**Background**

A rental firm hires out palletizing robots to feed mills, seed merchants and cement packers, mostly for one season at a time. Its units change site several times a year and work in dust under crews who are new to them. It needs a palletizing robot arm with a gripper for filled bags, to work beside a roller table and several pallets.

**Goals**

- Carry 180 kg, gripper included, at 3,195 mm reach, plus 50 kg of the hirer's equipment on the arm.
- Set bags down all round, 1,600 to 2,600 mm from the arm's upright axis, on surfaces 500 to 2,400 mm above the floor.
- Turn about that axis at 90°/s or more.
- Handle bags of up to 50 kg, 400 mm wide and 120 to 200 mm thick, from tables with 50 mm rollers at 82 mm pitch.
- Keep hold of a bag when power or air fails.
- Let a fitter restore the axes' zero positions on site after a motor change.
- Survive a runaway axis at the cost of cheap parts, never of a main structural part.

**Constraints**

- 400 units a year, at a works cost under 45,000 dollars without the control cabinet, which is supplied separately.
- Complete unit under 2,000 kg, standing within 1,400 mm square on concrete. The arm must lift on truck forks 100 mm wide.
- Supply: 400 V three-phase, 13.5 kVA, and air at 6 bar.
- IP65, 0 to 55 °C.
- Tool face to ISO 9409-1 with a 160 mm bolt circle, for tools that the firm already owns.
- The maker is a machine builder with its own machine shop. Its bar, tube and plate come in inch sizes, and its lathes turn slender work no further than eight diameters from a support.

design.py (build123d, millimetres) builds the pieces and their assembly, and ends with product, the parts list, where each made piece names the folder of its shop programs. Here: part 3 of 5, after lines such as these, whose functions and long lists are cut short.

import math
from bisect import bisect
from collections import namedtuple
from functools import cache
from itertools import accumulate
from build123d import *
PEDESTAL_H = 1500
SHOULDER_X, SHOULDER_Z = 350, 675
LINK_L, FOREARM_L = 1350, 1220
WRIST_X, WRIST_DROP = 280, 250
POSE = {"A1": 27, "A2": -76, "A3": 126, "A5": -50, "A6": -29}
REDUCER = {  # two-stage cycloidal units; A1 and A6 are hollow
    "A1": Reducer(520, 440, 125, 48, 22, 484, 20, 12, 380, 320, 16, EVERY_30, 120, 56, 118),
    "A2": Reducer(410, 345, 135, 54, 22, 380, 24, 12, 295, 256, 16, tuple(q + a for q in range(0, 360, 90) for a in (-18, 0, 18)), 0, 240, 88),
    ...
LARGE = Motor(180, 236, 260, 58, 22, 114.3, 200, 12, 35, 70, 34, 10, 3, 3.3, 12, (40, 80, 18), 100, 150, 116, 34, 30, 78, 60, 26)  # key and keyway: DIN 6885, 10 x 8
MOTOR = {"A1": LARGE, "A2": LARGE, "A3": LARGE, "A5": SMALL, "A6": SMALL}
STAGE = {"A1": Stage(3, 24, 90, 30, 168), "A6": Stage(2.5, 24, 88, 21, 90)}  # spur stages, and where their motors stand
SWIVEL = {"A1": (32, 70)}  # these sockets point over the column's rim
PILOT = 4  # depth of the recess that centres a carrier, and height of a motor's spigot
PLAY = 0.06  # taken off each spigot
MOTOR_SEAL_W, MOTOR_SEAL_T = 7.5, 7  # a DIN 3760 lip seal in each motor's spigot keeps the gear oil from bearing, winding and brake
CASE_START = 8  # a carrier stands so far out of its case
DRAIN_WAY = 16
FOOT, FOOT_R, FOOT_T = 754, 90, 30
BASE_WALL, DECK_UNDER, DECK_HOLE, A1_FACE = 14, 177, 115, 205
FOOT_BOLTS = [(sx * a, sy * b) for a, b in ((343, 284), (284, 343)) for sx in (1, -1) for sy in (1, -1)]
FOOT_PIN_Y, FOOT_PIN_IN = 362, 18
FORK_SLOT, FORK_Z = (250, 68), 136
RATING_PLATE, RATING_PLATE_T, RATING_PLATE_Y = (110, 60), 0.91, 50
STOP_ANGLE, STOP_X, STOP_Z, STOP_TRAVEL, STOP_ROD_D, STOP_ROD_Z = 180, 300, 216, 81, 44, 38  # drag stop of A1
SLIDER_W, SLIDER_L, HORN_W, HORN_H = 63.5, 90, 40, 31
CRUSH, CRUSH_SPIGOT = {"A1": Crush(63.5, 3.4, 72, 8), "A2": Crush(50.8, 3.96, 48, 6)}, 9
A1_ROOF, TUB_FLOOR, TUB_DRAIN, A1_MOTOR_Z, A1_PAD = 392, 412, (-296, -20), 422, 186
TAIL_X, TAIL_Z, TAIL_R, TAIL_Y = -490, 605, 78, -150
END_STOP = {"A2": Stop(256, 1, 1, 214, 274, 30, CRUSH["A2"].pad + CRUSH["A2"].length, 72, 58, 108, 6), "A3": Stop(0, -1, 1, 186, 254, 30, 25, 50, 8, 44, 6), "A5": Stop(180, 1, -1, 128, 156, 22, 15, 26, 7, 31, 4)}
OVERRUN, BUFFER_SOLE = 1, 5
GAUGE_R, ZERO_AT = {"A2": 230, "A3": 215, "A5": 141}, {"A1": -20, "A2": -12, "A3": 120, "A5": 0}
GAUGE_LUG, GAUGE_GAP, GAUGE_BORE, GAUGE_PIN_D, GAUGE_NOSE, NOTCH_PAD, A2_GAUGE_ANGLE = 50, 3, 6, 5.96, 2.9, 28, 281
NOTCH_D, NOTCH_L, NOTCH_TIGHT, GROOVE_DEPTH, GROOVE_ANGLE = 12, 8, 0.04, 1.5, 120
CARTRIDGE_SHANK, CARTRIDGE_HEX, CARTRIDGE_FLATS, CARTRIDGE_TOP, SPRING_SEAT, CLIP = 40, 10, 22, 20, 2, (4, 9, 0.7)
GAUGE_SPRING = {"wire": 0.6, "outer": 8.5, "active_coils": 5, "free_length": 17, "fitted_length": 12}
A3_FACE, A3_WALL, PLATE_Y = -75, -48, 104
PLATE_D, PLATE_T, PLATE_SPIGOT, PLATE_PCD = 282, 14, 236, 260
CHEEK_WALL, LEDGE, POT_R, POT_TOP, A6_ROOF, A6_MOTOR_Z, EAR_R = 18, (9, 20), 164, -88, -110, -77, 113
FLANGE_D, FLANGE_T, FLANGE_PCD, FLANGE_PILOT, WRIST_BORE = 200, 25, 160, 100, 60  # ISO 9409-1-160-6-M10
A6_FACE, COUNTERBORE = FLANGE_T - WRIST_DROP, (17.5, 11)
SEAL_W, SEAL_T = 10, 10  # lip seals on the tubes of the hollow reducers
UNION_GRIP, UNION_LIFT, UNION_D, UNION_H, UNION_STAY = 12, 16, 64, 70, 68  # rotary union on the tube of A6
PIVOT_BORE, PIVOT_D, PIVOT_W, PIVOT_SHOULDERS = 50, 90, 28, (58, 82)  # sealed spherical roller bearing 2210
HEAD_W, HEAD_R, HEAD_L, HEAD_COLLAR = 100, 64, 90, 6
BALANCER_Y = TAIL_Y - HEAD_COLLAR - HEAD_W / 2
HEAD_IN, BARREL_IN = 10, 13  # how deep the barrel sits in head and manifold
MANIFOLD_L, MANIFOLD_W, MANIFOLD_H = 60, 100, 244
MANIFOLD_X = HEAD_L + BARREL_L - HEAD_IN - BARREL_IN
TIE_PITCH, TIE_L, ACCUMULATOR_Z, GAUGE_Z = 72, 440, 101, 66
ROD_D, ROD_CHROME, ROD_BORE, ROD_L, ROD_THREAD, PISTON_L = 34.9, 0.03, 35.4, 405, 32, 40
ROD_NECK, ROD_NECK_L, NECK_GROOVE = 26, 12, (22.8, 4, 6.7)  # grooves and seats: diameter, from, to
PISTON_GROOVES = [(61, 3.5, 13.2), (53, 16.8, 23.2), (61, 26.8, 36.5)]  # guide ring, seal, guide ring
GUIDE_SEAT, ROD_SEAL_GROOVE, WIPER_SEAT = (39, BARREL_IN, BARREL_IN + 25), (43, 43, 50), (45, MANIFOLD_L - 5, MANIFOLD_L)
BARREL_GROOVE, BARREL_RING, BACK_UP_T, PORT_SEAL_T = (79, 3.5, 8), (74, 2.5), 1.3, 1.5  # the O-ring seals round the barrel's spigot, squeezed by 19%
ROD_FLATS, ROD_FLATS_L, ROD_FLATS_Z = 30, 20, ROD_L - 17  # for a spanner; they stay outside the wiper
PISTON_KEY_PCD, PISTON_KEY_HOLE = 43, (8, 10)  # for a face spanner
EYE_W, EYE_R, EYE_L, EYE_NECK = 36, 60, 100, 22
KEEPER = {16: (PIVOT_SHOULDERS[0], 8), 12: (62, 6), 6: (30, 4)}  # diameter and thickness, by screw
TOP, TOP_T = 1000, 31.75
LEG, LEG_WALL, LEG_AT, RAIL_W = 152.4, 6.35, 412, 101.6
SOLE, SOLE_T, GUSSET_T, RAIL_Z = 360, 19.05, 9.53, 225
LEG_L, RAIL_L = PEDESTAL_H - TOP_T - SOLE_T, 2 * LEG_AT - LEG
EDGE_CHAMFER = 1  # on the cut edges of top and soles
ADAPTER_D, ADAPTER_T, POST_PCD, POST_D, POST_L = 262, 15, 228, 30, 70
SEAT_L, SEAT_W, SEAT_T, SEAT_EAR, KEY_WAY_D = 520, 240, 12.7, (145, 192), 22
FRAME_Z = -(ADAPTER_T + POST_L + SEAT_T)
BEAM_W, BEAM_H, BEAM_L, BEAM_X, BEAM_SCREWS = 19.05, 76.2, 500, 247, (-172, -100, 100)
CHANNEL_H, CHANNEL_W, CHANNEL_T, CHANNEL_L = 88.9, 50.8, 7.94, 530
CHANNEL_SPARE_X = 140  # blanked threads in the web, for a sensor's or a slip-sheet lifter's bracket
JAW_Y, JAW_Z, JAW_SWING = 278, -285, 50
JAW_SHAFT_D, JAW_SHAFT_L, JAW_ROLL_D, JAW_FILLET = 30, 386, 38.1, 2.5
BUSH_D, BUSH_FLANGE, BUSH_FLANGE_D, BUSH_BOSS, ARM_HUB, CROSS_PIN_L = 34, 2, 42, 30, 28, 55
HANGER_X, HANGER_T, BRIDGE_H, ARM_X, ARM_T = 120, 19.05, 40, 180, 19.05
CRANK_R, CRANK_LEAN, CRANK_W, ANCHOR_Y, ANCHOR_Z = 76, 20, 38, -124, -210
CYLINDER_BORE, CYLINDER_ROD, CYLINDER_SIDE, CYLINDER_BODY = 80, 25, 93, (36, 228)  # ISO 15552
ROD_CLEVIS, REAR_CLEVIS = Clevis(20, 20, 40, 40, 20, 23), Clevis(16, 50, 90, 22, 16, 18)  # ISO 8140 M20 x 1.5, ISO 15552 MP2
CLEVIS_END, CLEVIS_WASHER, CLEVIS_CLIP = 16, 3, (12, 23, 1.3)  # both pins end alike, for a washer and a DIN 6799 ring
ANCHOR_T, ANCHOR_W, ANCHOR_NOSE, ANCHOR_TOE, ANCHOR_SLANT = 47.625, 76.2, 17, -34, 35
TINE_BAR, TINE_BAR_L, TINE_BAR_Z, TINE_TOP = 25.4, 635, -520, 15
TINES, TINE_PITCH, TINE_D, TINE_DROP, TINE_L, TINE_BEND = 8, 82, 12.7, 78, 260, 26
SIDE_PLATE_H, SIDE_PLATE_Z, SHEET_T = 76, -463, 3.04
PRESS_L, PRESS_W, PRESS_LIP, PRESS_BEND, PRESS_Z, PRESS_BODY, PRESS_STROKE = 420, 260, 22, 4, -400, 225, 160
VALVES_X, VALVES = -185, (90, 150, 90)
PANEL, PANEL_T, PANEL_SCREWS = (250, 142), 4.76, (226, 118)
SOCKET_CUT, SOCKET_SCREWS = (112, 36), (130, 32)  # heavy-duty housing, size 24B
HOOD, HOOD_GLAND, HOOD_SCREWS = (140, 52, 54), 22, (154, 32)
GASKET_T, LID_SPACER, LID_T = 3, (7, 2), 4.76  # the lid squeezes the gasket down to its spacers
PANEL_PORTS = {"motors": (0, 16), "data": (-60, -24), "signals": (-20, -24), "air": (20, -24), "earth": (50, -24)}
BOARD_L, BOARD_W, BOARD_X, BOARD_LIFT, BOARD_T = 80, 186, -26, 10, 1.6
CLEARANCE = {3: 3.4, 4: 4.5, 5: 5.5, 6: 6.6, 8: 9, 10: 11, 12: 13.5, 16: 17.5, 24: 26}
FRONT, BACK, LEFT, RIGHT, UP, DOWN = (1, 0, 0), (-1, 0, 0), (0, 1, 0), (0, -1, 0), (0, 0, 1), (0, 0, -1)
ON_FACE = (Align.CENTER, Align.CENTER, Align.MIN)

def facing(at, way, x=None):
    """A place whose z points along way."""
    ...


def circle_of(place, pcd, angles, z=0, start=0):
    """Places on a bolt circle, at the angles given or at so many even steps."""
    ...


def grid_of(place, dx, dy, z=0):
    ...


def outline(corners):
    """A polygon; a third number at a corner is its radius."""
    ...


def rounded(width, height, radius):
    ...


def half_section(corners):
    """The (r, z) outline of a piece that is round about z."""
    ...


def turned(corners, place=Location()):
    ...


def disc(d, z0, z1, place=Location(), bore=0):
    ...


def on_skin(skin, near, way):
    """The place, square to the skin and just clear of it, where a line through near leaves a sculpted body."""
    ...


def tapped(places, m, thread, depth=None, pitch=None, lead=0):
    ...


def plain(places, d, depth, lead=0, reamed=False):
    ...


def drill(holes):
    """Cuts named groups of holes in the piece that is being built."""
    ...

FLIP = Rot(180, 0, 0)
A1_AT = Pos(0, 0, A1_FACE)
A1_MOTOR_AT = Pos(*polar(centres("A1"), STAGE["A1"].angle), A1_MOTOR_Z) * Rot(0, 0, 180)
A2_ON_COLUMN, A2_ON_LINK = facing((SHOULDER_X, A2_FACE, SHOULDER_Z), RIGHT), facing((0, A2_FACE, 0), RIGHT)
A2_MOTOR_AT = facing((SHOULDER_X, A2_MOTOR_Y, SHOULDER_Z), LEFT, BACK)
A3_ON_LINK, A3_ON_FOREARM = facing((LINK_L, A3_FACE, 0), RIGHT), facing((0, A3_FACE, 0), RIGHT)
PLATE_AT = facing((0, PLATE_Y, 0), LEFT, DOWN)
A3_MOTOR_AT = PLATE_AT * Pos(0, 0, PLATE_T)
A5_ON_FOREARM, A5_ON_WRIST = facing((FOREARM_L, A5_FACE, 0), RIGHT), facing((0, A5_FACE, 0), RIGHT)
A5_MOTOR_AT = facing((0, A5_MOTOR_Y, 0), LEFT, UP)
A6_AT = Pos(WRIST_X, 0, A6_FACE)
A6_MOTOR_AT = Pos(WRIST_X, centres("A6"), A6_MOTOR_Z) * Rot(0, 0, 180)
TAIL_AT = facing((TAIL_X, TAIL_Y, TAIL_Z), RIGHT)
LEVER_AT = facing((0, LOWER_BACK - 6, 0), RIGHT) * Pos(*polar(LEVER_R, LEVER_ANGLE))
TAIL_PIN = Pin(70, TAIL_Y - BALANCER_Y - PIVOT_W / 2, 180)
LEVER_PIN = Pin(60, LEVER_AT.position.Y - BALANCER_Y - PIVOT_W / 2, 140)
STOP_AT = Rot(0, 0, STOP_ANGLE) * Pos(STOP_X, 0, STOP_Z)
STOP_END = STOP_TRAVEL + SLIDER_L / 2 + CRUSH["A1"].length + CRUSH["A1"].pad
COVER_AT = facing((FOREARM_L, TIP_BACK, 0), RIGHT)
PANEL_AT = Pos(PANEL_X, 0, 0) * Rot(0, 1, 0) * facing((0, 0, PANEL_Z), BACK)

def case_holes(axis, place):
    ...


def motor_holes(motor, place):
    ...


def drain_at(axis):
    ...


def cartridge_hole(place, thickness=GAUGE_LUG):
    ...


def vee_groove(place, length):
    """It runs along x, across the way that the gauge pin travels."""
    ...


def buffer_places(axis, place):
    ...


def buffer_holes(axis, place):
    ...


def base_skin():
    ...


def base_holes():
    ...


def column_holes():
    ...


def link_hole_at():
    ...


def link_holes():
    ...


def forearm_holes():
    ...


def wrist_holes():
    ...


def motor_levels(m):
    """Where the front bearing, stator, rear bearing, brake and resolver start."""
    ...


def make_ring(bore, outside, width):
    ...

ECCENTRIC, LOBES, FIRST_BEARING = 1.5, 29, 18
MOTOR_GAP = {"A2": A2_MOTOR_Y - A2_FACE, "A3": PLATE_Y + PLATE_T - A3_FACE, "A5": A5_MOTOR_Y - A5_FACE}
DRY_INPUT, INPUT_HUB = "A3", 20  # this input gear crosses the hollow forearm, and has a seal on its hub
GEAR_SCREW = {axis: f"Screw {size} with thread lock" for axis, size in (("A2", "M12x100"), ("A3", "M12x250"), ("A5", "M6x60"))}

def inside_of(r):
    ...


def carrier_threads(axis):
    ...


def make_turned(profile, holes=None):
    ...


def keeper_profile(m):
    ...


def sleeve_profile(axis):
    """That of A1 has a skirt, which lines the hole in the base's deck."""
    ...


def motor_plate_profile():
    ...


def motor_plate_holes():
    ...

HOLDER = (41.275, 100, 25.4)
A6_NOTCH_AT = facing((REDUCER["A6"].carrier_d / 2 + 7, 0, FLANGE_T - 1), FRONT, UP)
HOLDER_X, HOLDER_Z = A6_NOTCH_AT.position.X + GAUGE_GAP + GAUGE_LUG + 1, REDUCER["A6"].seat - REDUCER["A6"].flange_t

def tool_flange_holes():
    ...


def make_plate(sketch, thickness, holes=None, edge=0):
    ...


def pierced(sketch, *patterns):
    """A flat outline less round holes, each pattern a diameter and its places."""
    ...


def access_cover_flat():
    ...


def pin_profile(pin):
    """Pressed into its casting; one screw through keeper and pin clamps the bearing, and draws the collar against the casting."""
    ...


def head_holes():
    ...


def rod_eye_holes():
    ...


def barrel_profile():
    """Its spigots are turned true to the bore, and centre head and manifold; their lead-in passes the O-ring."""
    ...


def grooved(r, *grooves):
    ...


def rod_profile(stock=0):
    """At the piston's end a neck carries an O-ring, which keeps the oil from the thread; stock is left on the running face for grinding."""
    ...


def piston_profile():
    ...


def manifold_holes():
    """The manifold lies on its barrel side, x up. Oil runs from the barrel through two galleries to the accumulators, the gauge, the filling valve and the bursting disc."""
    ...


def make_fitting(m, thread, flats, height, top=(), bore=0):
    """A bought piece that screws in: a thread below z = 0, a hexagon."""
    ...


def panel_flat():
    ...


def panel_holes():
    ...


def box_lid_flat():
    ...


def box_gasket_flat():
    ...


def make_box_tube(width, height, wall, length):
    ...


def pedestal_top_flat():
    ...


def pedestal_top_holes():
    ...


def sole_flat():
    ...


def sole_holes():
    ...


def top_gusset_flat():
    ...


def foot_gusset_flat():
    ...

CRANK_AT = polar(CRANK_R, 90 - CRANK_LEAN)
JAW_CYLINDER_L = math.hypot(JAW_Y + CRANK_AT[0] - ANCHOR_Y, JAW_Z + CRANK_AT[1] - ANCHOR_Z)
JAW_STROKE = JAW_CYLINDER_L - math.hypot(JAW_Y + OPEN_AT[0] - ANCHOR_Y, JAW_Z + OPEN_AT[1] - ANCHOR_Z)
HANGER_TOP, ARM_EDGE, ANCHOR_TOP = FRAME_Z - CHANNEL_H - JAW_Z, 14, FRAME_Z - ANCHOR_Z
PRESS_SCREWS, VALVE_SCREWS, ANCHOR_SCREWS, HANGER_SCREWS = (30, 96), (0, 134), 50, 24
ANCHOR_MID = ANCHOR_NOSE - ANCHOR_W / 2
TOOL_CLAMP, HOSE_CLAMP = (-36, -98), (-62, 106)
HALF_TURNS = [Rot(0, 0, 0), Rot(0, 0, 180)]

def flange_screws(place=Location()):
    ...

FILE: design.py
def adapter_profile():
    bore, pilot, rim = WRIST_BORE / 2, (FLANGE_PILOT - PLAY) / 2, ADAPTER_D / 2
    return [(bore + 3, -ADAPTER_T), (rim - 1, -ADAPTER_T), (rim, 1 - ADAPTER_T), (rim, 0), (pilot, 0), (pilot, 5), (pilot - 1, 6), (bore, 6), (bore, 3 - ADAPTER_T)]


def adapter_holes():
    return {
        "flange": plain(flange_screws(), CLEARANCE[10], ADAPTER_T + 1),
        "posts": plain(circle_of(Location(), POST_PCD, 4, start=45), CLEARANCE[12], ADAPTER_T + 1),
        "drain": plain([drain_at("A6")], DRAIN_WAY, ADAPTER_T + 1),
        "dowel": plain(circle_of(Location(), FLANGE_PCD, 1), 10.2, ADAPTER_T + 1),
    }


def post_profile():
    r = POST_D / 2
    return [(0, 0), (r - 1, 0), (r, 1), (r, POST_L - 1), (r - 1, POST_L), (0, POST_L)]


def post_holes():
    return {"ends": tapped([FLIP, Pos(0, 0, POST_L)], 12, 23)}


def seat_holes():
    """A long key reaches the flange's screws through this plate and the press plate, so that the gripper comes off whole."""
    top, depth = Pos(0, 0, SEAT_T), SEAT_T + 1
    return {
        "beams": plain([top * turn * Pos(BEAM_X, y) for turn in HALF_TURNS for y in BEAM_SCREWS], CLEARANCE[8], depth),
        "anchors": plain([p for turn in HALF_TURNS for p in grid_of(top * turn * Pos(ARM_X, ANCHOR_Y + ANCHOR_MID), 0, ANCHOR_SCREWS)], CLEARANCE[10], depth),
        "press": plain(grid_of(top, *PRESS_SCREWS), CLEARANCE[8], depth),
        "posts": plain(circle_of(top, POST_PCD, 4, start=45), CLEARANCE[12], depth),
        "key": plain(flange_screws(top), KEY_WAY_D, depth),
        "valves": tapped(grid_of(top * Pos(VALVES_X - 22, 0), *VALVE_SCREWS), 6, depth + 2),
        "clamp": tapped([top * Pos(*TOOL_CLAMP), *[Pos(HOSE_CLAMP[0], side * HOSE_CLAMP[1]) * FLIP for side in (1, -1)]], 10, depth + 3),
    }


def seat_flat():
    """An ear at two corners carries the anchor of a jaw's cylinder."""
    (x, y), length, width = SEAT_EAR, SEAT_L / 2, SEAT_W / 2
    half = [(x, -width), (x, -y), (length, -y), (length, width)]
    return outline([(side * u, side * v, 10) for side in (1, -1) for u, v in half])


def beam_holes():
    ends = [p for side in (1, -1) for p in grid_of(facing((0, side * BEAM_L / 2, 0), (0, side, 0)), 0, 40)]
    return {"ends": tapped(ends, 10, 27), "seat": tapped([Pos(0, y, BEAM_H / 2) for y in BEAM_SCREWS], 8, 20)}


def make_gripper_beam():
    with BuildPart() as part:
        Box(BEAM_W, BEAM_L, BEAM_H)
        drill(beam_holes())
    return part.part


def channel_holes():
    web = [p for side in (1, -1) for p in grid_of(facing((side * BEAM_X, CHANNEL_T, (CHANNEL_H - BEAM_H) / 2), LEFT), 0, 40)]
    top = grid_of(Pos(0, JAW_Y - BEAM_L / 2, CHANNEL_H / 2), 2 * HANGER_X, HANGER_SCREWS)
    return {
        "beams": plain(web, CLEARANCE[10], CHANNEL_T + 1),
        "access": plain(top, 15, CHANNEL_T + 1),
        "hangers": plain([Pos(0, 0, CHANNEL_T - CHANNEL_H) * p for p in top], CLEARANCE[8], CHANNEL_T + 1),
        "spare": tapped([facing((side * CHANNEL_SPARE_X, CHANNEL_T, 0), LEFT) for side in (1, -1)], 10, CHANNEL_T + 4),
    }


def make_gripper_channel():
    with BuildPart() as part:
        with BuildSketch(Plane.YZ):
            Rectangle(CHANNEL_W, CHANNEL_H, align=(Align.MIN, Align.CENTER))
            with Locations((CHANNEL_T, 0)):
                Rectangle(CHANNEL_W, CHANNEL_H - 2 * CHANNEL_T, align=(Align.MIN, Align.CENTER), mode=Mode.SUBTRACT)
        extrude(amount=CHANNEL_L / 2, both=True)
        drill(channel_holes())
    return part.part


def hanger_flat():
    """One plate bears both jaw shafts."""
    leg = [(JAW_Y - 36, HANGER_TOP - BRIDGE_H, 20), (JAW_Y - BUSH_BOSS, -BUSH_BOSS, 27), (JAW_Y + BUSH_BOSS, -BUSH_BOSS, 27), (JAW_Y + 24, HANGER_TOP)]
    return outline(leg + [(-x, *rest) for x, *rest in leg[::-1]])


def hanger_holes():
    tops = [p for side in (1, -1) for p in grid_of(facing((side * JAW_Y, HANGER_TOP, HANGER_T / 2), LEFT), HANGER_SCREWS, 0)]
    return {"top": tapped(tops, 8, 18), "bush": plain(grid_of(Pos(0, 0, HANGER_T), 2 * JAW_Y, 0), BUSH_D, HANGER_T + 1, reamed=True)}


def anchor_flat():
    back, heel = ANCHOR_NOSE - ANCHOR_W, ANCHOR_TOE + ANCHOR_W * math.tan(math.radians(ANCHOR_SLANT))
    return outline([(back, ANCHOR_TOP), (back, heel), (ANCHOR_NOSE, ANCHOR_TOE), (ANCHOR_NOSE, ANCHOR_TOP)])


def anchor_holes():
    top = grid_of(facing((ANCHOR_MID, ANCHOR_TOP, ANCHOR_T / 2), LEFT), ANCHOR_SCREWS, 0)
    return {"top": tapped(top, 10, 20), "pin": plain([Pos(0, 0, ANCHOR_T)], REAR_CLEVIS.bush, ANCHOR_T + 3, reamed=True)}

def swing_arm_flat(driven=False):
    low = TINE_BAR_Z - JAW_Z - TINE_BAR / 2
    with BuildSketch() as flat:
        add(outline([(-ARM_HUB, ARM_HUB, 16), (-ARM_HUB, -22, 30), (ARM_EDGE, -135), (ARM_EDGE, low), (ARM_EDGE + 22, low, 4), (ARM_EDGE + 24, -130, 60), (ARM_HUB, -16, 30), (ARM_HUB, ARM_HUB, 16)]))
        if driven:
            SlotCenterPoint((CRANK_AT[0] / 2, CRANK_AT[1] / 2), CRANK_AT, CRANK_W)
    return flat.sketch


def swing_arm_holes(driven=False):
    edge = [facing((ARM_EDGE, z - JAW_Z, ARM_T / 2), BACK) for z in (TINE_BAR_Z, SIDE_PLATE_Z + 22, SIDE_PLATE_Z - 22)]
    return {
        "shaft": plain([Pos(0, 0, ARM_T)], JAW_SHAFT_D, ARM_T + 3, reamed=True),
        "crank": plain([Pos(*CRANK_AT, ARM_T)] * driven, ROD_CLEVIS.bush, ARM_T + 3, reamed=True),
        "pin": plain([facing((ARM_HUB, 0, ARM_T / 2), FRONT)], 8, 2 * ARM_HUB + 3, reamed=True),
        "bar": tapped(edge[:1], 8, 26),
        "plate": tapped(edge[1:], 6, 12),
    }


def jaw_shaft_profile():
    r, shoulder = (JAW_SHAFT_D - 0.05) / 2, HANGER_X - HANGER_T / 2 - BUSH_FLANGE - 0.4
    end = [(0, JAW_SHAFT_L / 2), (r - 1, JAW_SHAFT_L / 2), (r, JAW_SHAFT_L / 2 - 1), (r, shoulder, JAW_FILLET), (JAW_ROLL_D / 2 - 0.4, shoulder), (JAW_ROLL_D / 2, shoulder - 0.4)]
    return [(x, -z, *radius) for x, z, *radius in end] + end[::-1]


def jaw_shaft_holes():
    return {"pins": plain([facing((JAW_SHAFT_D / 2, 0, side * ARM_X), FRONT) for side in (1, -1)], 8, JAW_SHAFT_D + 3, reamed=True)}


TINE_X = [TINE_PITCH * (k - (TINES - 1) / 2) for k in range(TINES)]


def tine_bar_holes():
    return {
        "tines": plain([facing((0, TINE_BAR / 2, TINE_BAR_L / 2 + x), LEFT) for x in TINE_X], TINE_D + 0.1, TINE_BAR + 1),
        "arms": plain([facing((-TINE_BAR / 2, 0, TINE_BAR_L / 2 + side * ARM_X), BACK) for side in (1, -1)], CLEARANCE[8], TINE_BAR + 1),
    }


def make_tine_bar():
    with BuildPart() as part:
        Box(TINE_BAR, TINE_BAR, TINE_BAR_L, align=ON_FACE)
        drill(tine_bar_holes())
    return part.part


def make_tine():
    with BuildPart() as part:
        with BuildLine() as path:
            FilletPolyline((0, TINE_TOP), (0, -TINE_DROP), (-TINE_L, -TINE_DROP), radius=TINE_BEND)
        with BuildSketch(Plane.XZ.offset(-TINE_TOP)):
            Circle(TINE_D / 2)
        sweep(path=path.line)
    return part.part


def side_plate_flat():
    return pierced(rounded(TINE_BAR_L, SIDE_PLATE_H, 6), (CLEARANCE[6], grid_of(Location(), 2 * ARM_X, 44)))


def make_press_plate():
    half, t = PRESS_W / 2, SHEET_T
    edge = [(half, 0, PRESS_BEND + t), (half, PRESS_LIP), (half - t, PRESS_LIP), (half - t, t, PRESS_BEND)]
    with BuildPart() as part:
        extrude(Plane.YZ * outline(edge + [(-y, *rest) for y, *rest in edge[::-1]]), PRESS_L / 2, both=True)
        drill({"screws": plain(grid_of(FLIP, *PRESS_SCREWS), CLEARANCE[8], t), "key": plain(flange_screws(FLIP), KEY_WAY_D, t)})
    return part.part


def fork(clevis, pin_x, root_x):
    """A clevis from its root to beyond its pin."""
    way, r = math.copysign(1, pin_x - root_x), clevis.nose
    tip, floor = pin_x + way * r, pin_x - way * clevis.depth
    with BuildPart() as part:
        extrude(pierced(outline([(root_x, -r), (tip, -r, r - 2), (tip, r, r - 2), (root_x, r)]), (clevis.pin, [(pin_x, 0)])), clevis.width / 2, both=True)
        extrude(outline([(floor, -r), (tip, -r), (tip, r), (floor, r)]), clevis.slot / 2, both=True, mode=Mode.SUBTRACT)
    return part.part


def make_clevis_pin(clevis):
    r, tip, (groove, _, ring), end = clevis.pin / 2 - 0.02, CLEVIS_END / 2 - 0.1, CLEVIS_CLIP, clevis.width + CLEVIS_WASHER + 0.3
    shank = [(0, -4), (r + 4.5, -4), (r + 4.5, 0), (r, 0), (r, clevis.width - 1), (tip, clevis.width - 0.2)]
    shank += [*grooved(tip, (groove, end, end + ring + 0.05)), (tip, end + 3.5), (tip - 1, end + 4.5), (0, end + 4.5)]
    return make_turned([(x, -z) for x, z in shank])


ALONG_X = facing((0, 0, 0), FRONT)
JAW_PORTS = [facing((x, CYLINDER_SIDE / 2 + 14, -22), DOWN) for x in (CYLINDER_BODY[0] + 17, CYLINDER_BODY[1] - 17)]  # mouths of the elbow fittings
PRESS_PORTS, SWITCH, SWITCH_AT = (-30, 25 - PRESS_BODY), (28, 6, 7), facing((170, CYLINDER_SIDE / 2 - 6, -20), LEFT)
VALVE_SOCKET, VALVE_INLET = (facing((x, 54.5, 50), LEFT) for x in (-20, 20))


def make_jaw_cylinder():
    (back, front), side = CYLINDER_BODY, CYLINDER_SIDE
    with BuildPart() as part:
        extrude(ALONG_X * Pos(0, 0, back) * rounded(side - 4, side - 4, 18), front - back)
        for port in JAW_PORTS:
            extrude(ALONG_X * Pos(0, 0, port.position.X) * rounded(side, side, 10), 17, both=True)
            add([disc(14, -28, 0, port), disc(19, 0, 22, facing((port.position.X, side / 2, 0), LEFT))])
        extrude(ALONG_X * Pos(0, 0, REAR_CLEVIS.depth) * rounded(side - 1, side - 1, 10), back - REAR_CLEVIS.depth)
        add([disc(45, front, front + 35, ALONG_X), fork(REAR_CLEVIS, 0, back)])
        add(disc(30, 0, 24, facing((front - 17, -side / 2, 0), RIGHT)))  # the end lock
        add([disc(CYLINDER_BORE, back + 48, back + 80 + JAW_STROKE, ALONG_X), disc(CYLINDER_ROD, back + 60, front + 35, ALONG_X)], mode=Mode.SUBTRACT)
        extrude(SWITCH_AT * Pos(-35, 0) * rounded(110, SWITCH[1], 1), 6, mode=Mode.SUBTRACT)
    return part.part


def make_jaw_cylinder_rod():
    piston, root = CYLINDER_BODY[0] + 48 + JAW_STROKE, JAW_CYLINDER_L - 2 * ROD_CLEVIS.depth
    with BuildPart() as part:
        add([disc(CYLINDER_BORE - PLAY, piston, piston + 32, ALONG_X), disc(CYLINDER_ROD - PLAY, piston + 10, root, ALONG_X)])
        add([ALONG_X * Pos(0, 0, root - 10) * make_nut(20, 30, 10), fork(ROD_CLEVIS, JAW_CYLINDER_L, root)])
    return part.part


PRESS_OUT = FRAME_Z - PRESS_Z - PRESS_BODY - 16


def press_cylinder_holes():
    return {"top": tapped(grid_of(Location(), *PRESS_SCREWS), 8, 20)}


def make_press_cylinder():
    with BuildPart() as part:
        extrude(rounded(48, 116, 5), -PRESS_BODY)
        add([disc(14, 0, 12, facing((24, 0, z), FRONT)) for z in PRESS_PORTS])
        add([disc(32, -35 - PRESS_STROKE, -20), disc(16, -PRESS_BODY, -30), *[disc(20, -PRESS_BODY, -30, Pos(0, y)) for y in (-39, 39)]], mode=Mode.SUBTRACT)
        drill(press_cylinder_holes())
    return part.part


def press_rod_holes():
    return {"plate": tapped(grid_of(FLIP, *PRESS_SCREWS), 8, 15)}


def make_press_cylinder_rod():
    with BuildPart() as part:
        extrude(rounded(46, 114, 5), 15)
        drill(press_rod_holes())
        add([disc(16 - PLAY, 15, PRESS_BODY - 10), disc(32 - PLAY, PRESS_BODY - 19, PRESS_BODY - 4), *[disc(20 - PLAY, 15, PRESS_BODY - 16, Pos(0, y)) for y in (-39, 39)]])
    return part.part


def make_valve_block():
    length, width, height = VALVES
    with BuildPart() as part:
        extrude(pierced(Pos(20, 0) * rounded(46, width, 4), (CLEARANCE[6], grid_of(Pos(22, 0), *VALVE_SCREWS))), 10)
        extrude(Plane.XY.offset(10) * rounded(length, width - 34, 4), 20)
        with BuildSketch(Plane.XY.offset(30)):
            with GridLocations(0, 28, 1, 4):
                RectangleRounded(length - 6, 25, 3)
        extrude(amount=height - 30)
    return part.part


def make_union_rotor():
    """Its slit collar is clamped on the tube of the A6 reducer; socket and fitting look down the bore."""
    tube = REDUCER["A6"].tube_d / 2
    with BuildPart() as part:
        collar = [(0, 4), (tube, 4), (tube, -UNION_GRIP), (tube + 9, -UNION_GRIP), (tube + 9, 10)]
        revolve(half_section([*collar, (15, 10), (15, 20), (22, 20), (22, UNION_H - 10), (0, UNION_H - 10)]), Axis.Z)
        extrude(Pos(-tube - 4, 0) * rounded(14, 2, 0.5), -UNION_GRIP, mode=Mode.SUBTRACT)
    return part.part


def make_union_stator():
    """A stay to the wrist housing keeps it from turning."""
    foot, knee = -UNION_LIFT, UNION_STAY - 14
    stay = [(25, 14), (knee, 14), (knee, foot), (UNION_STAY + 9, foot), (UNION_STAY + 9, foot + 3), (knee + 3, foot + 3), (knee + 3, 17), (25, 17)]
    with BuildPart() as part:
        revolve(half_section([(15.03, 12), (UNION_D / 2, 12), (UNION_D / 2, UNION_H, 3), (0, UNION_H), (0, UNION_H - 9.95), (22.03, UNION_H - 9.95), (22.03, 19.95), (15.03, 19.95)]), Axis.Z)
        extrude(Plane.XZ * outline(stay), 10, both=True)
        drill({"stay": plain([Pos(UNION_STAY, 0, foot + 3)], CLEARANCE[6], 4)})
    return part.part


# ==== Standard parts
SOCKET_HEAD = {3: (5.5, 2.5), 4: (7, 3), 6: (10, 5), 8: (13, 6), 10: (16, 8), 12: (18, 10), 16: (24, 14)}  # head diameter, key


def make_socket_screw(profile, key, depth):
    with BuildPart() as part:
        revolve(half_section(profile), Axis.Z)
        with BuildSketch(Plane.XY.offset(profile[-1][1])):
            RegularPolygon(key / 2, 6, major_radius=False)
        extrude(amount=-depth, mode=Mode.SUBTRACT)
    return part.part


def make_cap_screw(m, length):
    head, key = SOCKET_HEAD[m]
    return make_socket_screw([(0, -length), (m / 2, -length), (m / 2, 0), (head / 2, 0), (head / 2, m), (0, m)], key, 0.55 * m)


def make_button_screw(m, length):
    head = [(m * r, m * z) for r, z in ((0.875, 0), (0.875, 0.08), (0.7, 0.33), (0.4, 0.55), (0, 0.55))]
    return make_socket_screw([(0, -length), (m / 2, -length), (m / 2, 0), *head], m / 2 + 1, m / 3)


def make_plug(m, length):
    return make_socket_screw([(0, -length), (m / 2, -length), (m / 2, 0), (0, 0)], m / 2, length / 2)


def make_nut(m, flats, height):
    with BuildPart() as part:
        with BuildSketch():
            RegularPolygon(flats / 2, 6, major_radius=False)
            Circle(m / 2, mode=Mode.SUBTRACT)
        extrude(amount=height)
    return part.part


def make_e_clip(groove, outside, thickness):
    with BuildPart() as part:
        add(make_ring(groove, outside, thickness))
        extrude(outline([(0, -0.42 * groove), (outside, -0.42 * groove), (outside, 0.42 * groove), (0, 0.42 * groove)]), thickness, mode=Mode.SUBTRACT)
    return part.part


def make_cartridge_cap():
    with BuildPart() as part:
        revolve(half_section([(10, 0), (12, 0), (12, 14), (11, 15), (0, 15), (0, 12), (10, 12)]), Axis.Z)
        extrude(Plane.XY.offset(15) * rounded(18, 2, 0.5), -1.5, mode=Mode.SUBTRACT)
    return part.part


def make_dowel(d, length):
    return make_turned([(0, 0), (d / 2 - 1, 0), (d / 2, 1), (d / 2, length - 1), (d / 2 - 1, length), (0, length)])


def make_diamond_pin():
    """Its head bears on two narrow lands, and so leaves play toward the round pin."""
    with BuildPart() as part:
        with BuildSketch():
            Circle(11.85 / 2)
            Polygon((9, 0), (0, 4.2), (-9, 0), (0, -4.2), mode=Mode.INTERSECT)
        extrude(amount=40)
        add(make_dowel(12.04, FOOT_PIN_IN))
    return part.part


def make_board_spacer():
    with BuildPart() as part:
        add(make_fitting(3, 4, 5.5, BOARD_LIFT))
        add(disc(3, 4, BOARD_LIFT), mode=Mode.SUBTRACT)
    return part.part


def make_cable_clamp(bore, reach, gap=0):
    """A hinged ring on a hexagon stem with an M10 stud, which a lock nut sets in any direction; the cable runs along x. A long one grips two conduits' ends, a gap apart."""
    ring = Pos(0, 0, reach) * ALONG_X
    with BuildPart() as part:
        add(Pos(0, 0, 7) * make_fitting(10, 18, 17, reach - bore / 2 - 8))
        add(turned([(bore / 2, -13 - gap, 2), (bore / 2 + 7, -13 - gap, 2), (bore / 2 + 7, 13, 2), (bore / 2, 13, 2)], ring))
        extrude(ring * Pos(0, bore / 2 + 9) * rounded(16, 14, 3), 9, both=True)
    return part.part


# ==== The made pieces that share a builder
def make_pin_keeper():
    return make_turned(keeper_profile(16))


def make_large_keeper():
    return make_turned(keeper_profile(12))


def make_small_keeper():
    return make_turned(keeper_profile(6))


def make_a1_cable_sleeve():
    return make_turned(sleeve_profile("A1"))


def make_a6_cable_sleeve():
    return make_turned(sleeve_profile("A6"))


def make_motor_plate():
    return make_turned(motor_plate_profile(), motor_plate_holes())


def make_access_cover():
    return make_plate(access_cover_flat(), SHEET_T)


def make_tail_pin():
    return make_turned(pin_profile(TAIL_PIN))


def make_lever_pin():
    return make_turned(pin_profile(LEVER_PIN))


def rating_plate_flat():
    return rounded(*RATING_PLATE, 4)


def make_rating_plate():
    return make_plate(rating_plate_flat(), RATING_PLATE_T)


def make_barrel():
    return make_turned(barrel_profile())


def make_piston_rod():
    with BuildPart() as part:
        revolve(half_section(rod_profile()), Axis.Z)
        with Locations(*[(0, side * (ROD_FLATS + ROD_D) / 2, ROD_FLATS_Z) for side in (1, -1)]):
            Box(ROD_D, ROD_D, ROD_FLATS_L, mode=Mode.SUBTRACT)
    return part.part


def piston_holes():
    return {"key": plain(circle_of(FLIP, PISTON_KEY_PCD, 4), *PISTON_KEY_HOLE)}


def make_piston():
    return make_turned(piston_profile(), piston_holes())


def make_connector_panel():
    return make_plate(panel_flat(), PANEL_T, panel_holes())


def make_box_lid():
    return make_plate(box_lid_flat(), LID_T)


def make_box_gasket():
    return make_plate(box_gasket_flat(), GASKET_T)


def make_pedestal_top():
    return make_plate(pedestal_top_flat(), TOP_T, pedestal_top_holes(), EDGE_CHAMFER)


def make_pedestal_leg():
    return make_box_tube(LEG, LEG, LEG_WALL, LEG_L)


def make_pedestal_rail():
    return make_box_tube(RAIL_W, LEG, LEG_WALL, RAIL_L)


def make_pedestal_sole():
    return make_plate(sole_flat(), SOLE_T, sole_holes(), EDGE_CHAMFER)


def make_top_gusset():
    return make_plate(top_gusset_flat(), GUSSET_T)


def make_foot_gusset():
    return make_plate(foot_gusset_flat(), GUSSET_T)


def make_gripper_adapter():
    return make_turned(adapter_profile(), adapter_holes())


def make_gripper_post():
    return make_turned(post_profile(), post_holes())


def make_seat_plate():
    return make_plate(seat_flat(), SEAT_T, seat_holes())


def make_bearing_block():
    return make_plate(hanger_flat(), HANGER_T, hanger_holes())


def make_cylinder_anchor():
    return make_plate(anchor_flat(), ANCHOR_T, anchor_holes())


def make_swing_arm():
    return make_plate(swing_arm_flat(), ARM_T, swing_arm_holes())


def make_crank_arm():
    return make_plate(swing_arm_flat(True), ARM_T, swing_arm_holes(True))


def make_jaw_shaft():
    return make_turned(jaw_shaft_profile(), jaw_shaft_holes())


def make_side_plate():
    return make_plate(side_plate_flat(), SHEET_T)


def holder_holes():
    r = REDUCER["A6"]
    screws = circle_of(Location(), r.case_pcd, (-180 / r.case_n, 180 / r.case_n))
    return {"screws": plain(screws, CLEARANCE[8], HOLDER[2] + 1), "cartridge": cartridge_hole(facing((HOLDER_X, 0, A6_NOTCH_AT.position.Z - FLANGE_T - HOLDER_Z), FRONT), HOLDER[0])}


def make_cartridge_holder():
    with BuildPart() as part:
        with Locations((HOLDER_X, 0)):
            Box(*HOLDER, align=(Align.MAX, Align.CENTER, Align.MAX))
        drill(holder_holes())
    return part.part


def cartridge_profile():
    """It guides the gauge pin; the probe or the cap goes on its M20 x 1 thread."""
    bore, low, hexagon, top = GAUGE_BORE / 2, -CARTRIDGE_SHANK, CARTRIDGE_HEX, CARTRIDGE_TOP
    shank = [(bore, low), (4.5, low), (5, low + 0.5), (5, -12), (6, -11), (6, -2), (5.2, -2), (5.2, 0)]
    head = [(12.5, 0), (12.5, hexagon), (9.2, hexagon), (9.2, hexagon + 2), (10, hexagon + 2), (10, top - 1), (9, top)]
    return [*shank, *head, (4.75, top), (4.75, SPRING_SEAT), (bore, SPRING_SEAT)]


def cartridge_hexagon():
    with BuildSketch() as sketch:
        RegularPolygon(CARTRIDGE_FLATS / 2, 6, major_radius=False)
    return sketch.sketch


def make_zeroing_cartridge():
    with BuildPart() as part:
        revolve(half_section(cartridge_profile()), Axis.Z)
        extrude(cartridge_hexagon(), GAUGE_LUG, both=True, mode=Mode.INTERSECT)
    return part.part


CLIP_Z = (-CARTRIDGE_SHANK - CLIP[2], SPRING_SEAT + GAUGE_SPRING["fitted_length"])  # one ring stops the pin, the other bears its spring


def gauge_pin_profile():
    r, top = GAUGE_PIN_D / 2, CARTRIDGE_TOP - 2
    return [(0, -GAUGE_LUG), (r, -GAUGE_LUG, GAUGE_NOSE), *grooved(r, *[(CLIP[0], z - 0.02, z + CLIP[2] + 0.02) for z in CLIP_Z]), (r, top - 0.5), (r - 0.5, top), (0, top)]


def make_gauge_pin():
    return make_turned(gauge_pin_profile())


def notch_plug_profile(stock=0):
    r = (NOTCH_D + NOTCH_TIGHT) / 2
    return [(0, -NOTCH_L), (r - 0.4, -NOTCH_L), (r + stock, 1 + 2.5 * stock - NOTCH_L), (r + stock, 0), (0, 0)]


def make_notch_plug():
    with BuildPart() as part:
        revolve(half_section(notch_plug_profile()), Axis.Z)
        add(vee_groove(Location(), 2 * NOTCH_D), mode=Mode.SUBTRACT)
    return part.part


def make_gauge_spring():
    return make_ring(GAUGE_SPRING["outer"] - 2 * GAUGE_SPRING["wire"], GAUGE_SPRING["outer"], GAUGE_SPRING["fitted_length"])


# ==== The links as they stand
BASE = Pos(0, 0, PEDESTAL_H) * Rot(0, 0, 180)
COLUMN = BASE * Rot(0, 0, POSE["A1"])
LINK = COLUMN * Pos(SHOULDER_X, 0, SHOULDER_Z) * Rot(0, POSE["A2"], 0)
FOREARM = LINK * Pos(LINK_L, 0, 0) * Rot(0, POSE["A3"], 0)
WRIST = FOREARM * Pos(FOREARM_L, 0, 0) * Rot(0, POSE["A5"], 0)
HAND = WRIST * Pos(WRIST_X, 0, -WRIST_DROP) * Rot(0, 0, POSE["A6"])
REAR_EYE = (COLUMN * Pos(TAIL_X, BALANCER_Y, TAIL_Z)).position
ROD_EYE = (LINK * LEVER_AT * Pos(0, 0, LEVER_AT.position.Y - BALANCER_Y)).position
BALANCER = facing(REAR_EYE, -Plane(COLUMN).y_dir, ROD_EYE - REAR_EYE)
JAWS = {side: HAND * Rot(0, 0, turn) * facing((0, JAW_Y, JAW_Z), FRONT) for side, turn in (("near", 0), ("far", 180))}
ANCHOR_AT = (ANCHOR_Y - JAW_Y, ANCHOR_Z - JAW_Z, ARM_X)
JAW_CYLINDER_AT = facing(ANCHOR_AT, UP, (CRANK_AT[0] - ANCHOR_AT[0], CRANK_AT[1] - ANCHOR_AT[1], 0))
MOTORS = {"A1": COLUMN * A1_MOTOR_AT, "A2": COLUMN * A2_MOTOR_AT, "A3": FOREARM * A3_MOTOR_AT, "A5": WRIST * A5_MOTOR_AT, "A6": WRIST * A6_MOTOR_AT}
MOTOR_ON = {"A1": "column", "A2": "column", "A3": "forearm", "A5": "wrist", "A6": "wrist"}
CASES = {"A1": ("column", COLUMN * A1_AT), "A2": ("link arm", LINK * A2_ON_LINK), "A3": ("link arm", LINK * A3_ON_LINK), "A5": ("forearm", FOREARM * A5_ON_FOREARM), "A6": ("wrist", WRIST * A6_AT)}
CARRIERS = {"A1": ("base", BASE * A1_AT), "A2": ("column", COLUMN * A2_ON_COLUMN), "A3": ("forearm", FOREARM * A3_ON_FOREARM), "A5": ("wrist", WRIST * A5_ON_WRIST), "A6": ("gripper", HAND * Pos(0, 0, FLANGE_T))}
CLAMP = {"Conduit clamp": (48, 100), "Coupling clamp": (48, 100), "Trunk clamp": (48, 85), "Bundle clamp": (23, 45), "Cable clamp": (22, 27), "Small cable clamp": (14, 24)}  # bore, reach
COUPLING_GAP = 24  # between the two conduits in the coupling clamp

FITTED, BODIES, JOINS, HOLDS, NAMED, VOLUME = {}, {"base": []}, [], {}, {}, {}


def fit(piece, body, *places):
    """Notes copies of a piece on a body, and gives their names."""
    copies = FITTED.setdefault(piece, [])
    names = [f"{piece}-{len(copies) + k}" for k in range(1, len(places) + 1)]
    copies += places
    BODIES.setdefault(body, []).extend(names)
    return names


def placed(piece, shape):
    VOLUME[piece] = shape.volume
    return [place * shape for place in FITTED[piece]]


def at(place, *point):
    return [round(v, 3) for v in (place * Pos(*point or (0, 0, 0))).position]


def way(place, direction=UP):
    return [round(v, 6) for v in ((place * Pos(direction)).position - place.position).normalized()]


def put(names, place=Location(), direction=UP, travel=80):
    return [{"put": names, "from": way(place, direction), "travel": travel}]


def put_group(name, steps, place=Location(), direction=UP, travel=200):
    return [{"group": name, "steps": steps}, *put([f"@{name}"], place, direction, travel)]


def put_on(piece, body, places, travel=80, join=None):
    """Copies that come down their own z, those of one direction in one step; join names how, and to which copy."""
    steps = {}
    for name, place in zip(fit(piece, body, *places), places):
        steps.setdefault(tuple(round(v, 3) for v in way(place)), put([], place, UP, travel)[0])["put"].append(name)
        if join:
            JOINS.append([name, *join])
    return list(steps.values())


def over(frame, holes, grip=0):
    return [frame * hole.place * Pos(0, 0, grip) for hole in holes]


def behind(frame, holes, grip):
    return [place * FLIP for place in over(frame, holes, -grip)]


def put_clamp(hold, piece, body, frame, hole, along):
    place = frame * facing(hole.place.position, Plane(hole.place).z_dir, along)
    clamp = fit(piece, body, place)
    HOLDS[hold] = {"by": clamp[0], "at": at(place, 0, 0, CLAMP[piece][1]), "along": way(place, FRONT)}
    return put_group(f"{hold} clamp", put(clamp) + put(fit("Thin nut M10", body, place), place, DOWN, 30), place, UP, 30)


def put_clip(piece, body, place):
    return put(fit(piece, body, place), place, BACK, 30)


def put_cartridges(body, places):
    steps = []
    for place in places:
        pin, shell = fit("Gauge pin", body, place), fit("Zeroing cartridge", body, place)
        unit = put(pin) + put_clip("Gauge clip", body, place * Pos(0, 0, CLIP_Z[1])) + put(fit("Gauge spring", body, place * Pos(0, 0, SPRING_SEAT)), place, DOWN)
        unit += put(shell, place, DOWN) + put_clip("Gauge clip", body, place * Pos(0, 0, CLIP_Z[0]))
        steps += put_group(f"{shell[0]} with pin", unit, place, UP, GAUGE_LUG + 5) + put_on("Cartridge cap", body, [place * Pos(0, 0, CARTRIDGE_HEX)], 20)
    return steps


def put_buffers(axis, body, place):
    screws = over(Location(), buffer_holes(axis, place), BUFFER_SOLE)
    steps = put_on(f"{axis} stop buffer", body, buffer_places(axis, place), 30) + put_on(f"Screw M{END_STOP[axis].m}x16 with thread lock", body, screws, 45)
    for k, flank in enumerate(buffer_places(axis, place) * (axis in CRUSH), 1):
        steps += put_crush_tube(axis, body, flank, f"{axis} stop buffer-{k}")
    return steps


def put_crush_tube(axis, body, flank, pad):
    return put_on(f"{axis} crush tube", body, [flank * Pos(0, 0, CRUSH[axis].pad)], 12, (pad, "press"))


def put_fittings(casting, body, frame, holes):
    """A casting with its oil plugs, notch plugs and cartridges."""
    copy = fit(casting, body, frame)
    steps = put(copy) + put_on("Oil plug", body, over(frame, holes["oil"] + holes.get("rim", [])), 20)
    steps += put_on("Notch plug", body, over(frame, holes.get("notch", ())), 20, (copy[0], "press"))
    return steps + put_cartridges(body, over(frame, holes.get("cartridge", ())))


def put_washered(screw, washer, thickness, body, places, travel=80):
    return put_on(washer, body, places, travel) + put_on(screw, body, [place * Pos(0, 0, thickness) for place in places], travel)


def case_ring(r):
    return round(r.body_d - 4.6, 1), 3


def put_reducer(axis):
    """A reducer goes into the casting that holds its case, and is screwed through its flange."""
    r, i = REDUCER[axis], inside_of(REDUCER[axis])
    (outer, case), (inner, carrier) = CASES[axis], CARRIERS[axis]
    unit = fit(f"{axis} reducer case", outer, case) + fit(f"{axis} reducer carrier", inner, carrier)
    unit += fit(f"{axis} main bearing", outer, case * Pos(0, 0, FIRST_BEARING), case * Pos(0, 0, i.upper))
    unit += fit(f"{axis} output seal", outer, case * Pos(0, 0, CASE_START + 2))
    unit += fit(f"{axis} lobed disc", inner, *[carrier * Pos(side * ECCENTRIC, 0, z) for z, side in zip(i.discs, (1, -1))])
    unit += fit(f"{axis} eccentric shaft", inner, *circle_of(carrier, 2 * i.crank_r, 3))
    if r.tube_d:
        unit += fit(f"{axis} centre gear", f"{axis} centre gear", case * Rot(0, 0, STAGE[axis].angle + 180 / STAGE[axis].wheel))
    if axis == DRY_INPUT:
        unit += fit(f"{axis} input seal", inner, carrier)
    steps = put(unit) + put_on(f"{axis} case O-ring", outer, [case * Pos(0, 0, r.seat + 10)], 200)
    steps += put_on("Drain plug", inner, over(carrier, carrier_threads(axis).get("drain", ())), 20)
    screws = over(Location(), case_holes(axis, case), r.flange_t)
    steps = put_group(f"{axis} reducer", steps, case, DOWN, 240)
    if axis not in ZERO_AT:
        holder, screws = case * Pos(0, 0, HOLDER_Z), screws[1:-1]
        steps += put(fit("Cartridge holder", outer, holder), case, DOWN) + put_on("Screw M8x55", outer, behind(holder, holder_holes()["screws"], HOLDER[2]))
        steps += put_cartridges(outer, over(holder, holder_holes()["cartridge"]))
    return steps + put_on("Screw M12x40" if r.case_m == 12 else "Screw M8x30", outer, screws)


def put_motor(axis):
    m, place, body, rotor = MOTOR[axis], MOTORS[axis], MOTOR_ON[axis], f"{axis} rotor"
    size, (front, _, rear, brake, resolver) = "Large" if m is LARGE else "Small", motor_levels(m)
    shaft = place
    if axis in STAGE:
        shaft = facing(place.position, UP, tuple(CASES[axis][1].position - place.position))
    unit = fit(f"{axis if axis in SWIVEL else size} motor housing", body, place) + fit(f"{size} motor stator", body, place) + fit(f"{size} motor rotor", rotor, shaft)
    NAMED[axis] = dict(zip(("housing", "stator", "rotor"), unit))
    unit += fit(f"{size} motor bearing", body, place * Pos(0, 0, front), place * Pos(0, 0, rear))
    unit += fit(f"{size} motor brake", body, place * Pos(0, 0, brake)) + fit(f"{size} motor resolver", body, place * Pos(0, 0, resolver))
    unit += fit(f"{size} motor shaft seal", body, place * Pos(0, 0, MOTOR_SEAL_T - PILOT) * FLIP)
    steps = put(unit) + put_on(f"{size} motor O-ring", body, [place * Pos(0, 0, 0.75) * FLIP])
    if axis in STAGE:
        end = shaft * Pos(0, 0, -m.shaft_l)
        steps += put(fit(f"{axis} pinion", rotor, end), place, DOWN) + put_keeper(m.end_m, rotor, end * FLIP)
    else:
        gear = place * Pos(0, 0, -MOTOR_GAP[axis]) * FLIP
        steps += put_on(f"{axis} input gear", rotor, [gear]) + put_on(GEAR_SCREW[axis], rotor, [gear * Pos(0, 0, REDUCER[axis].height - m.end_m)], 280)
    screws = over(Location(), motor_holes(m, place), m.flange_t)
    return put_group(f"{axis} motor", steps, place, UP, 340) + put_on("Screw M12x40" if m is LARGE else "Screw M8x30", body, screws, 300)


def put_keeper(m, body, end):
    size, screw = ("Large", "Screw M12x25 with thread lock") if m == 12 else ("Small", "Screw M6x16 with thread lock")
    return put_on(f"{size} keeper", body, [end]) + put_on(screw, body, [end * Pos(0, 0, KEEPER[m][1])])


def fit_pedestal():
    """It is painted after welding, and the base is shimmed flat on it. Shims and floor anchors are left out"""
    corners = circle_of(Location(), 2 * math.sqrt(2) * LEG_AT, 4, start=45)
    turns = [Rot(0, 0, 90 * k) for k in range(4)]
    soles, legs = fit("Pedestal sole", "base", *corners), fit("Pedestal leg", "base", *[c * Pos(0, 0, SOLE_T) for c in corners])
    rails = fit("Pedestal rail", "base", *[t * facing((-RAIL_L / 2, LEG_AT, RAIL_Z), FRONT) for t in turns])
    top = fit("Pedestal top", "base", Pos(0, 0, PEDESTAL_H - TOP_T))
    steps = put(soles) + put(legs) + put(rails, travel=1400) + put(top)
    for k, turn in enumerate(turns):  # fillet welds, MAG
        JOINS.extend([legs[k], other, "weld"] for other in (soles[k], rails[k], rails[k - 1], top[0]))
        for out in (FRONT, LEFT):
            face = Vector(out) * LEG / 2
            for piece, plate, side, z in (("Foot gusset", soles[k], 1, SOLE_T), ("Top gusset", top[0], -1, PEDESTAL_H - TOP_T)):
                place = turn * facing(Vector(LEG_AT, LEG_AT, z) + face * side, (face * side).cross(Vector(UP)), tuple(face * side)) * Pos(0, 0, -GUSSET_T / 2)
                gusset = fit(piece, "base", place)
                JOINS.extend([gusset[0], other, "weld"] for other in (legs[k], plate))
                steps += put(gusset, place, (1, side, 0), 60)
    for pin, place in zip(("Base pin", "Base diamond pin"), grid_of(Pos(0, 0, PEDESTAL_H - FOOT_PIN_IN), 0, 2 * FOOT_PIN_Y)):
        steps += put_on(pin, "base", [place], join=(top[0], "press"))
    return steps

def fit_column():
    holes, foot, base = column_holes(), base_holes(), "base"
    steps = put_fittings("Rotating column", "column", COLUMN, holes)
    steps += put_on("Tail pin", "column", [COLUMN * TAIL_AT], join=("Rotating column-1", "press")) + put_buffers("A2", "column", COLUMN * A2_ON_COLUMN)
    steps += put_on("A1 tube seal", "column", [COLUMN * Pos(0, 0, A1_ROOF + SEAL_T) * FLIP], 200, ("Rotating column-1", "press")) + put_reducer("A1")
    steps += put(fit("A1 cable sleeve", base, BASE * A1_AT), BASE, DOWN, 260) + put(fit("Base", base, BASE), BASE, DOWN)
    steps += put_on("Screw M16x50", base, behind(BASE, foot["carrier"], A1_FACE - DECK_UNDER))
    steps += put_clamp("base", "Trunk clamp", base, BASE, foot["clamp"][0], FRONT) + put_cartridges(base, over(BASE, foot["cartridge"]))
    bolts = [BASE * Pos(x, y, FOOT_T - 2) for x, y in FOOT_BOLTS]
    steps = put_group("base and column", steps)
    for place in bolts:
        path = [[0, 0, 70], [round(2 * place.position.X), round(2 * place.position.Y), 0]]
        steps += [{"put": fit(piece, base, place * Pos(0, 0, z)), "path": path} for piece, z in (("Washer M24", 0), ("Bolt M24x60", 4))]
    plate = BASE * on_skin(base_skin(), (0, RATING_PLATE_Y, FORK_Z), FRONT) * Pos(0, 0, -0.25)
    return steps + put_motor("A1") + fit_drag_stop() + put_on("Rating plate", base, [plate], join=("Base-1", "glue"))


def fit_drag_stop():
    """The rod is greased."""
    stop, steps = BASE * STOP_AT, []
    for turn in HALF_TURNS:
        flank = stop * turn * facing((0, STOP_END, STOP_ROD_Z), RIGHT)
        pad = fit("Buffer pad", "base", flank)
        JOINS.append([pad[0], "Base-1", "glue"])
        steps += put_group(f"{pad[0]} with tube", put(pad) + put_crush_tube("A1", "base", flank, pad[0]), stop, FRONT, 120)
    steps += put(fit("Stop slider", "stop slider", stop * facing((-SLIDER_W / 2, 0, STOP_ROD_Z), FRONT)), stop, FRONT, 120)
    steps += put(fit("Stop rod", "base", stop * facing((0, 0, STOP_ROD_Z), LEFT)), stop, LEFT, 520)
    return steps + put_on("Set screw M10x25 with thread lock", "base", over(BASE, base_holes()["stop"], 0.9), 40)


def fit_link_arm():
    steps = put_fittings("Link arm", "link arm", LINK, link_holes())
    steps += put_on("Lever pin", "link arm", [LINK * LEVER_AT], join=("Link arm-1", "press")) + put_on("Core hole cap", "link arm", [LINK * link_hole_at()], join=("Link arm-1", "press"))
    steps += put_on("Blanking screw", "link arm", over(LINK, link_holes()["spare"]), 20) + put_reducer("A2") + put_reducer("A3")
    screws = behind(COLUMN, column_holes()["carrier"], MOTOR_GAP["A2"])
    ring = put_on("Large motor O-ring", "column", [COLUMN * A2_ON_COLUMN * Pos(0, 0, -0.75)])
    return ring + put_group("link arm", steps, COLUMN, RIGHT) + put_on("Screw M16x50", "column", screws, 300) + put_motor("A2")


def fit_forearm():
    holes, body = forearm_holes(), "forearm"
    steps = put_fittings("Forearm", body, FOREARM, holes) + put_on("Blanking screw", body, over(FOREARM, holes["load"]), 20)
    steps += put_buffers("A3", body, FOREARM * A3_ON_FOREARM) + put_buffers("A5", body, FOREARM * A5_ON_FOREARM) + put_reducer("A5")
    steps += put_on("Access cover", body, [FOREARM * COVER_AT]) + put_on("Button screw M6x12 with thread lock", body, over(FOREARM, holes["cover"], SHEET_T))
    steps = put_group("forearm", steps, COLUMN, LEFT, 240) + put_washered("Screw M16x50", "Washer M16", 3, body, behind(FOREARM, holes["carrier"], A3_WALL - A3_FACE), 260)
    return steps + put_on("Motor plate", body, [FOREARM * PLATE_AT]) + put_on("Screw M8x30", body, over(FOREARM, holes["plate"], PLATE_T)) + put_motor("A3")


def fit_wrist():
    holes = wrist_holes()
    steps = put_fittings("Wrist housing", "wrist", WRIST, holes) + put_reducer("A6")
    steps += put(fit("A6 tube seal", "wrist", WRIST * Pos(WRIST_X, 0, POT_TOP) * FLIP), WRIST) + put_motor("A6")
    JOINS.append(["A6 tube seal-1", "Wrist housing-1", "press"])
    steps += put(fit("A6 cable sleeve", "gripper", CARRIERS["A6"][1]), HAND, DOWN, 180) + put(fit("Tool flange", "gripper", HAND), HAND, DOWN)
    steps += put_on("Screw M10x30", "gripper", over(HAND, tool_flange_holes()["carrier"], -COUNTERBORE[1]))
    steps += put_on("Small motor O-ring", "wrist", [WRIST * A5_ON_WRIST * Pos(0, 0, -0.75)])
    return put_group("wrist", steps, COLUMN, LEFT, 300) + put_washered("Screw M10x40", "Washer M10", 2, "wrist", behind(WRIST, holes["carrier"], MOTOR_GAP["A5"]), 120) + put_motor("A5")


def put_pivot_bearing(eye, body, pin_body, place, nipple):
    rings = fit("Pivot outer ring", body, place) + fit("Pivot inner ring", pin_body, place)
    JOINS.append([rings[0], eye, "press"])
    return put(rings, place) + put_on("Grease nipple", body, nipple, 20)


def put_ported(piece, m, body, places):
    return put_washered(piece, f"Bonded seal M{m}", PORT_SEAL_T, body, places, 30)


def fit_counterbalance():
    """Piston and rod eye are tightened against the rod's shoulders, with thread lock. It is fitted and taken off without oil pressure."""
    barrel, rod, axis, eye = "balancer barrel", "balancer rod", BALANCER * ALONG_X, (ROD_EYE - REAR_EYE).length
    block, ports, shoulder = axis * Pos(0, 0, MANIFOLD_X), manifold_holes(), axis * Pos(0, 0, eye - EYE_L - ROD_L)
    head, crown = BALANCER * Pos(0, 0, -HEAD_W / 2), shoulder * Pos(0, 0, -PISTON_L)
    steps = put(fit("Cylinder head", barrel, head)) + put_pivot_bearing("Cylinder head-1", barrel, "column", BALANCER, over(head, head_holes()["grease"]))
    steps += put_on("Breather", barrel, over(head, head_holes()["breather"]), 20)
    steps += put_on("Barrel", barrel, [axis * Pos(0, 0, HEAD_L - HEAD_IN)]) + put_on("Tie rod", barrel, over(head, head_holes()["ties"], TIE_L - 22))
    piston = put(fit("Piston rod", rod, shoulder)) + put_on("Piston O-ring", rod, [shoulder * FLIP * Pos(0, 0, sum(NECK_GROOVE[1:]) / 2)]) + put(fit("Piston", rod, crown), axis, DOWN)
    rear, seal, front = (crown * Pos(0, 0, start + 0.1) for _, start, _ in PISTON_GROOVES)
    piston += put(fit("Piston seal", rod, seal), axis, DOWN) + [{"put": fit("Piston guide ring", rod, rear, front), "in_place": "wound"}]
    gland = put(fit("Manifold", barrel, block)) + put_on("Rod guide bush", barrel, [block * Pos(0, 0, GUIDE_SEAT[1]) * FLIP], join=("Manifold-1", "press"))
    gland += put_on("Rod seal", barrel, [block * Pos(0, 0, ROD_SEAL_GROOVE[2] - 6)]) + put_on("Rod wiper", barrel, [block * Pos(0, 0, WIPER_SEAT[1])], join=("Manifold-1", "press"))
    gland += put_on("Back-up ring", barrel, [block * Pos(0, 0, BARREL_GROOVE[1] + BACK_UP_T) * FLIP])
    gland += put_on("Barrel O-ring", barrel, [block * Pos(0, 0, (sum(BARREL_GROOVE[1:]) + BACK_UP_T) / 2) * FLIP]) + put_on("Gallery plug", barrel, over(block, ports["galleries"][1:]))
    gland += put_ported("Bursting disc", 10, barrel, over(block, ports["galleries"][:1])) + put_ported("Accumulator", 18, barrel, over(block, ports["accumulators"]))
    steps += put_group("piston", piston, axis, UP, 400) + put_group("manifold", gland, axis, UP, 300)
    steps += put_on("Nut M12", barrel, grid_of(block, TIE_PITCH, TIE_PITCH, MANIFOLD_L))
    steps += put_ported("Pressure gauge", 10, barrel, over(block, ports["gauge"][:1])) + put_ported("Filling valve", 10, barrel, over(block, ports["gauge"][1:]))
    ring = BALANCER * Pos(eye, 0, 0) * Rot(0, 0, 180)
    side = ring * Pos(0, 0, -EYE_W / 2)
    end = put(fit("Rod eye", rod, side)) + put_pivot_bearing("Rod eye-1", rod, "link arm", ring, over(side, rod_eye_holes()["grease"]))
    steps = put_group("counterbalance", steps + put_group("rod eye", end, axis), BALANCER, UP, 240)
    for body, place, pin in (("column", COLUMN * TAIL_AT, TAIL_PIN), ("link arm", LINK * LEVER_AT, LEVER_PIN)):
        steps += put_washered(f"Screw M16x{pin.screw} with thread lock", "Pin keeper", KEEPER[16][1], body, [place * Pos(0, 0, pin.reach + PIVOT_W)], 220)
    return steps


PANEL_FACE = BASE * PANEL_AT * Pos(0, 0, PANEL_T)
PORTS = {name: PANEL_FACE * Pos(*xy) for name, xy in PANEL_PORTS.items()}


def fit_panel():
    steps = put_on("Connector panel", "base", [PANEL_FACE * Pos(0, 0, -PANEL_T)])
    steps += put_on("Motor cable socket", "base", [PORTS["motors"]])
    steps += put_on("Screw M4x10 with thread lock", "base", grid_of(PORTS["motors"], *SOCKET_SCREWS, 4)) + put_on("Panel socket M12", "base", [PORTS["data"], PORTS["signals"]])
    steps += put_on("Air inlet", "base", [PORTS["air"]]) + put_on("Earth screw", "base", [PORTS["earth"]])
    steps += put_on("Nut M8", "base", [PORTS["earth"] * FLIP * Pos(0, 0, PANEL_T + 1)])
    hood = PORTS["motors"] * FLIP * Pos(0, 0, PANEL_T)
    steps += put_on("Socket hood", "base", [hood]) + put_on("Screw M4x10 with thread lock", "base", grid_of(hood, *HOOD_SCREWS, 4))
    return put_group("panel", steps, PANEL_FACE) + put_on("Screw M6x16 with thread lock", "base", grid_of(PANEL_FACE, *PANEL_SCREWS))
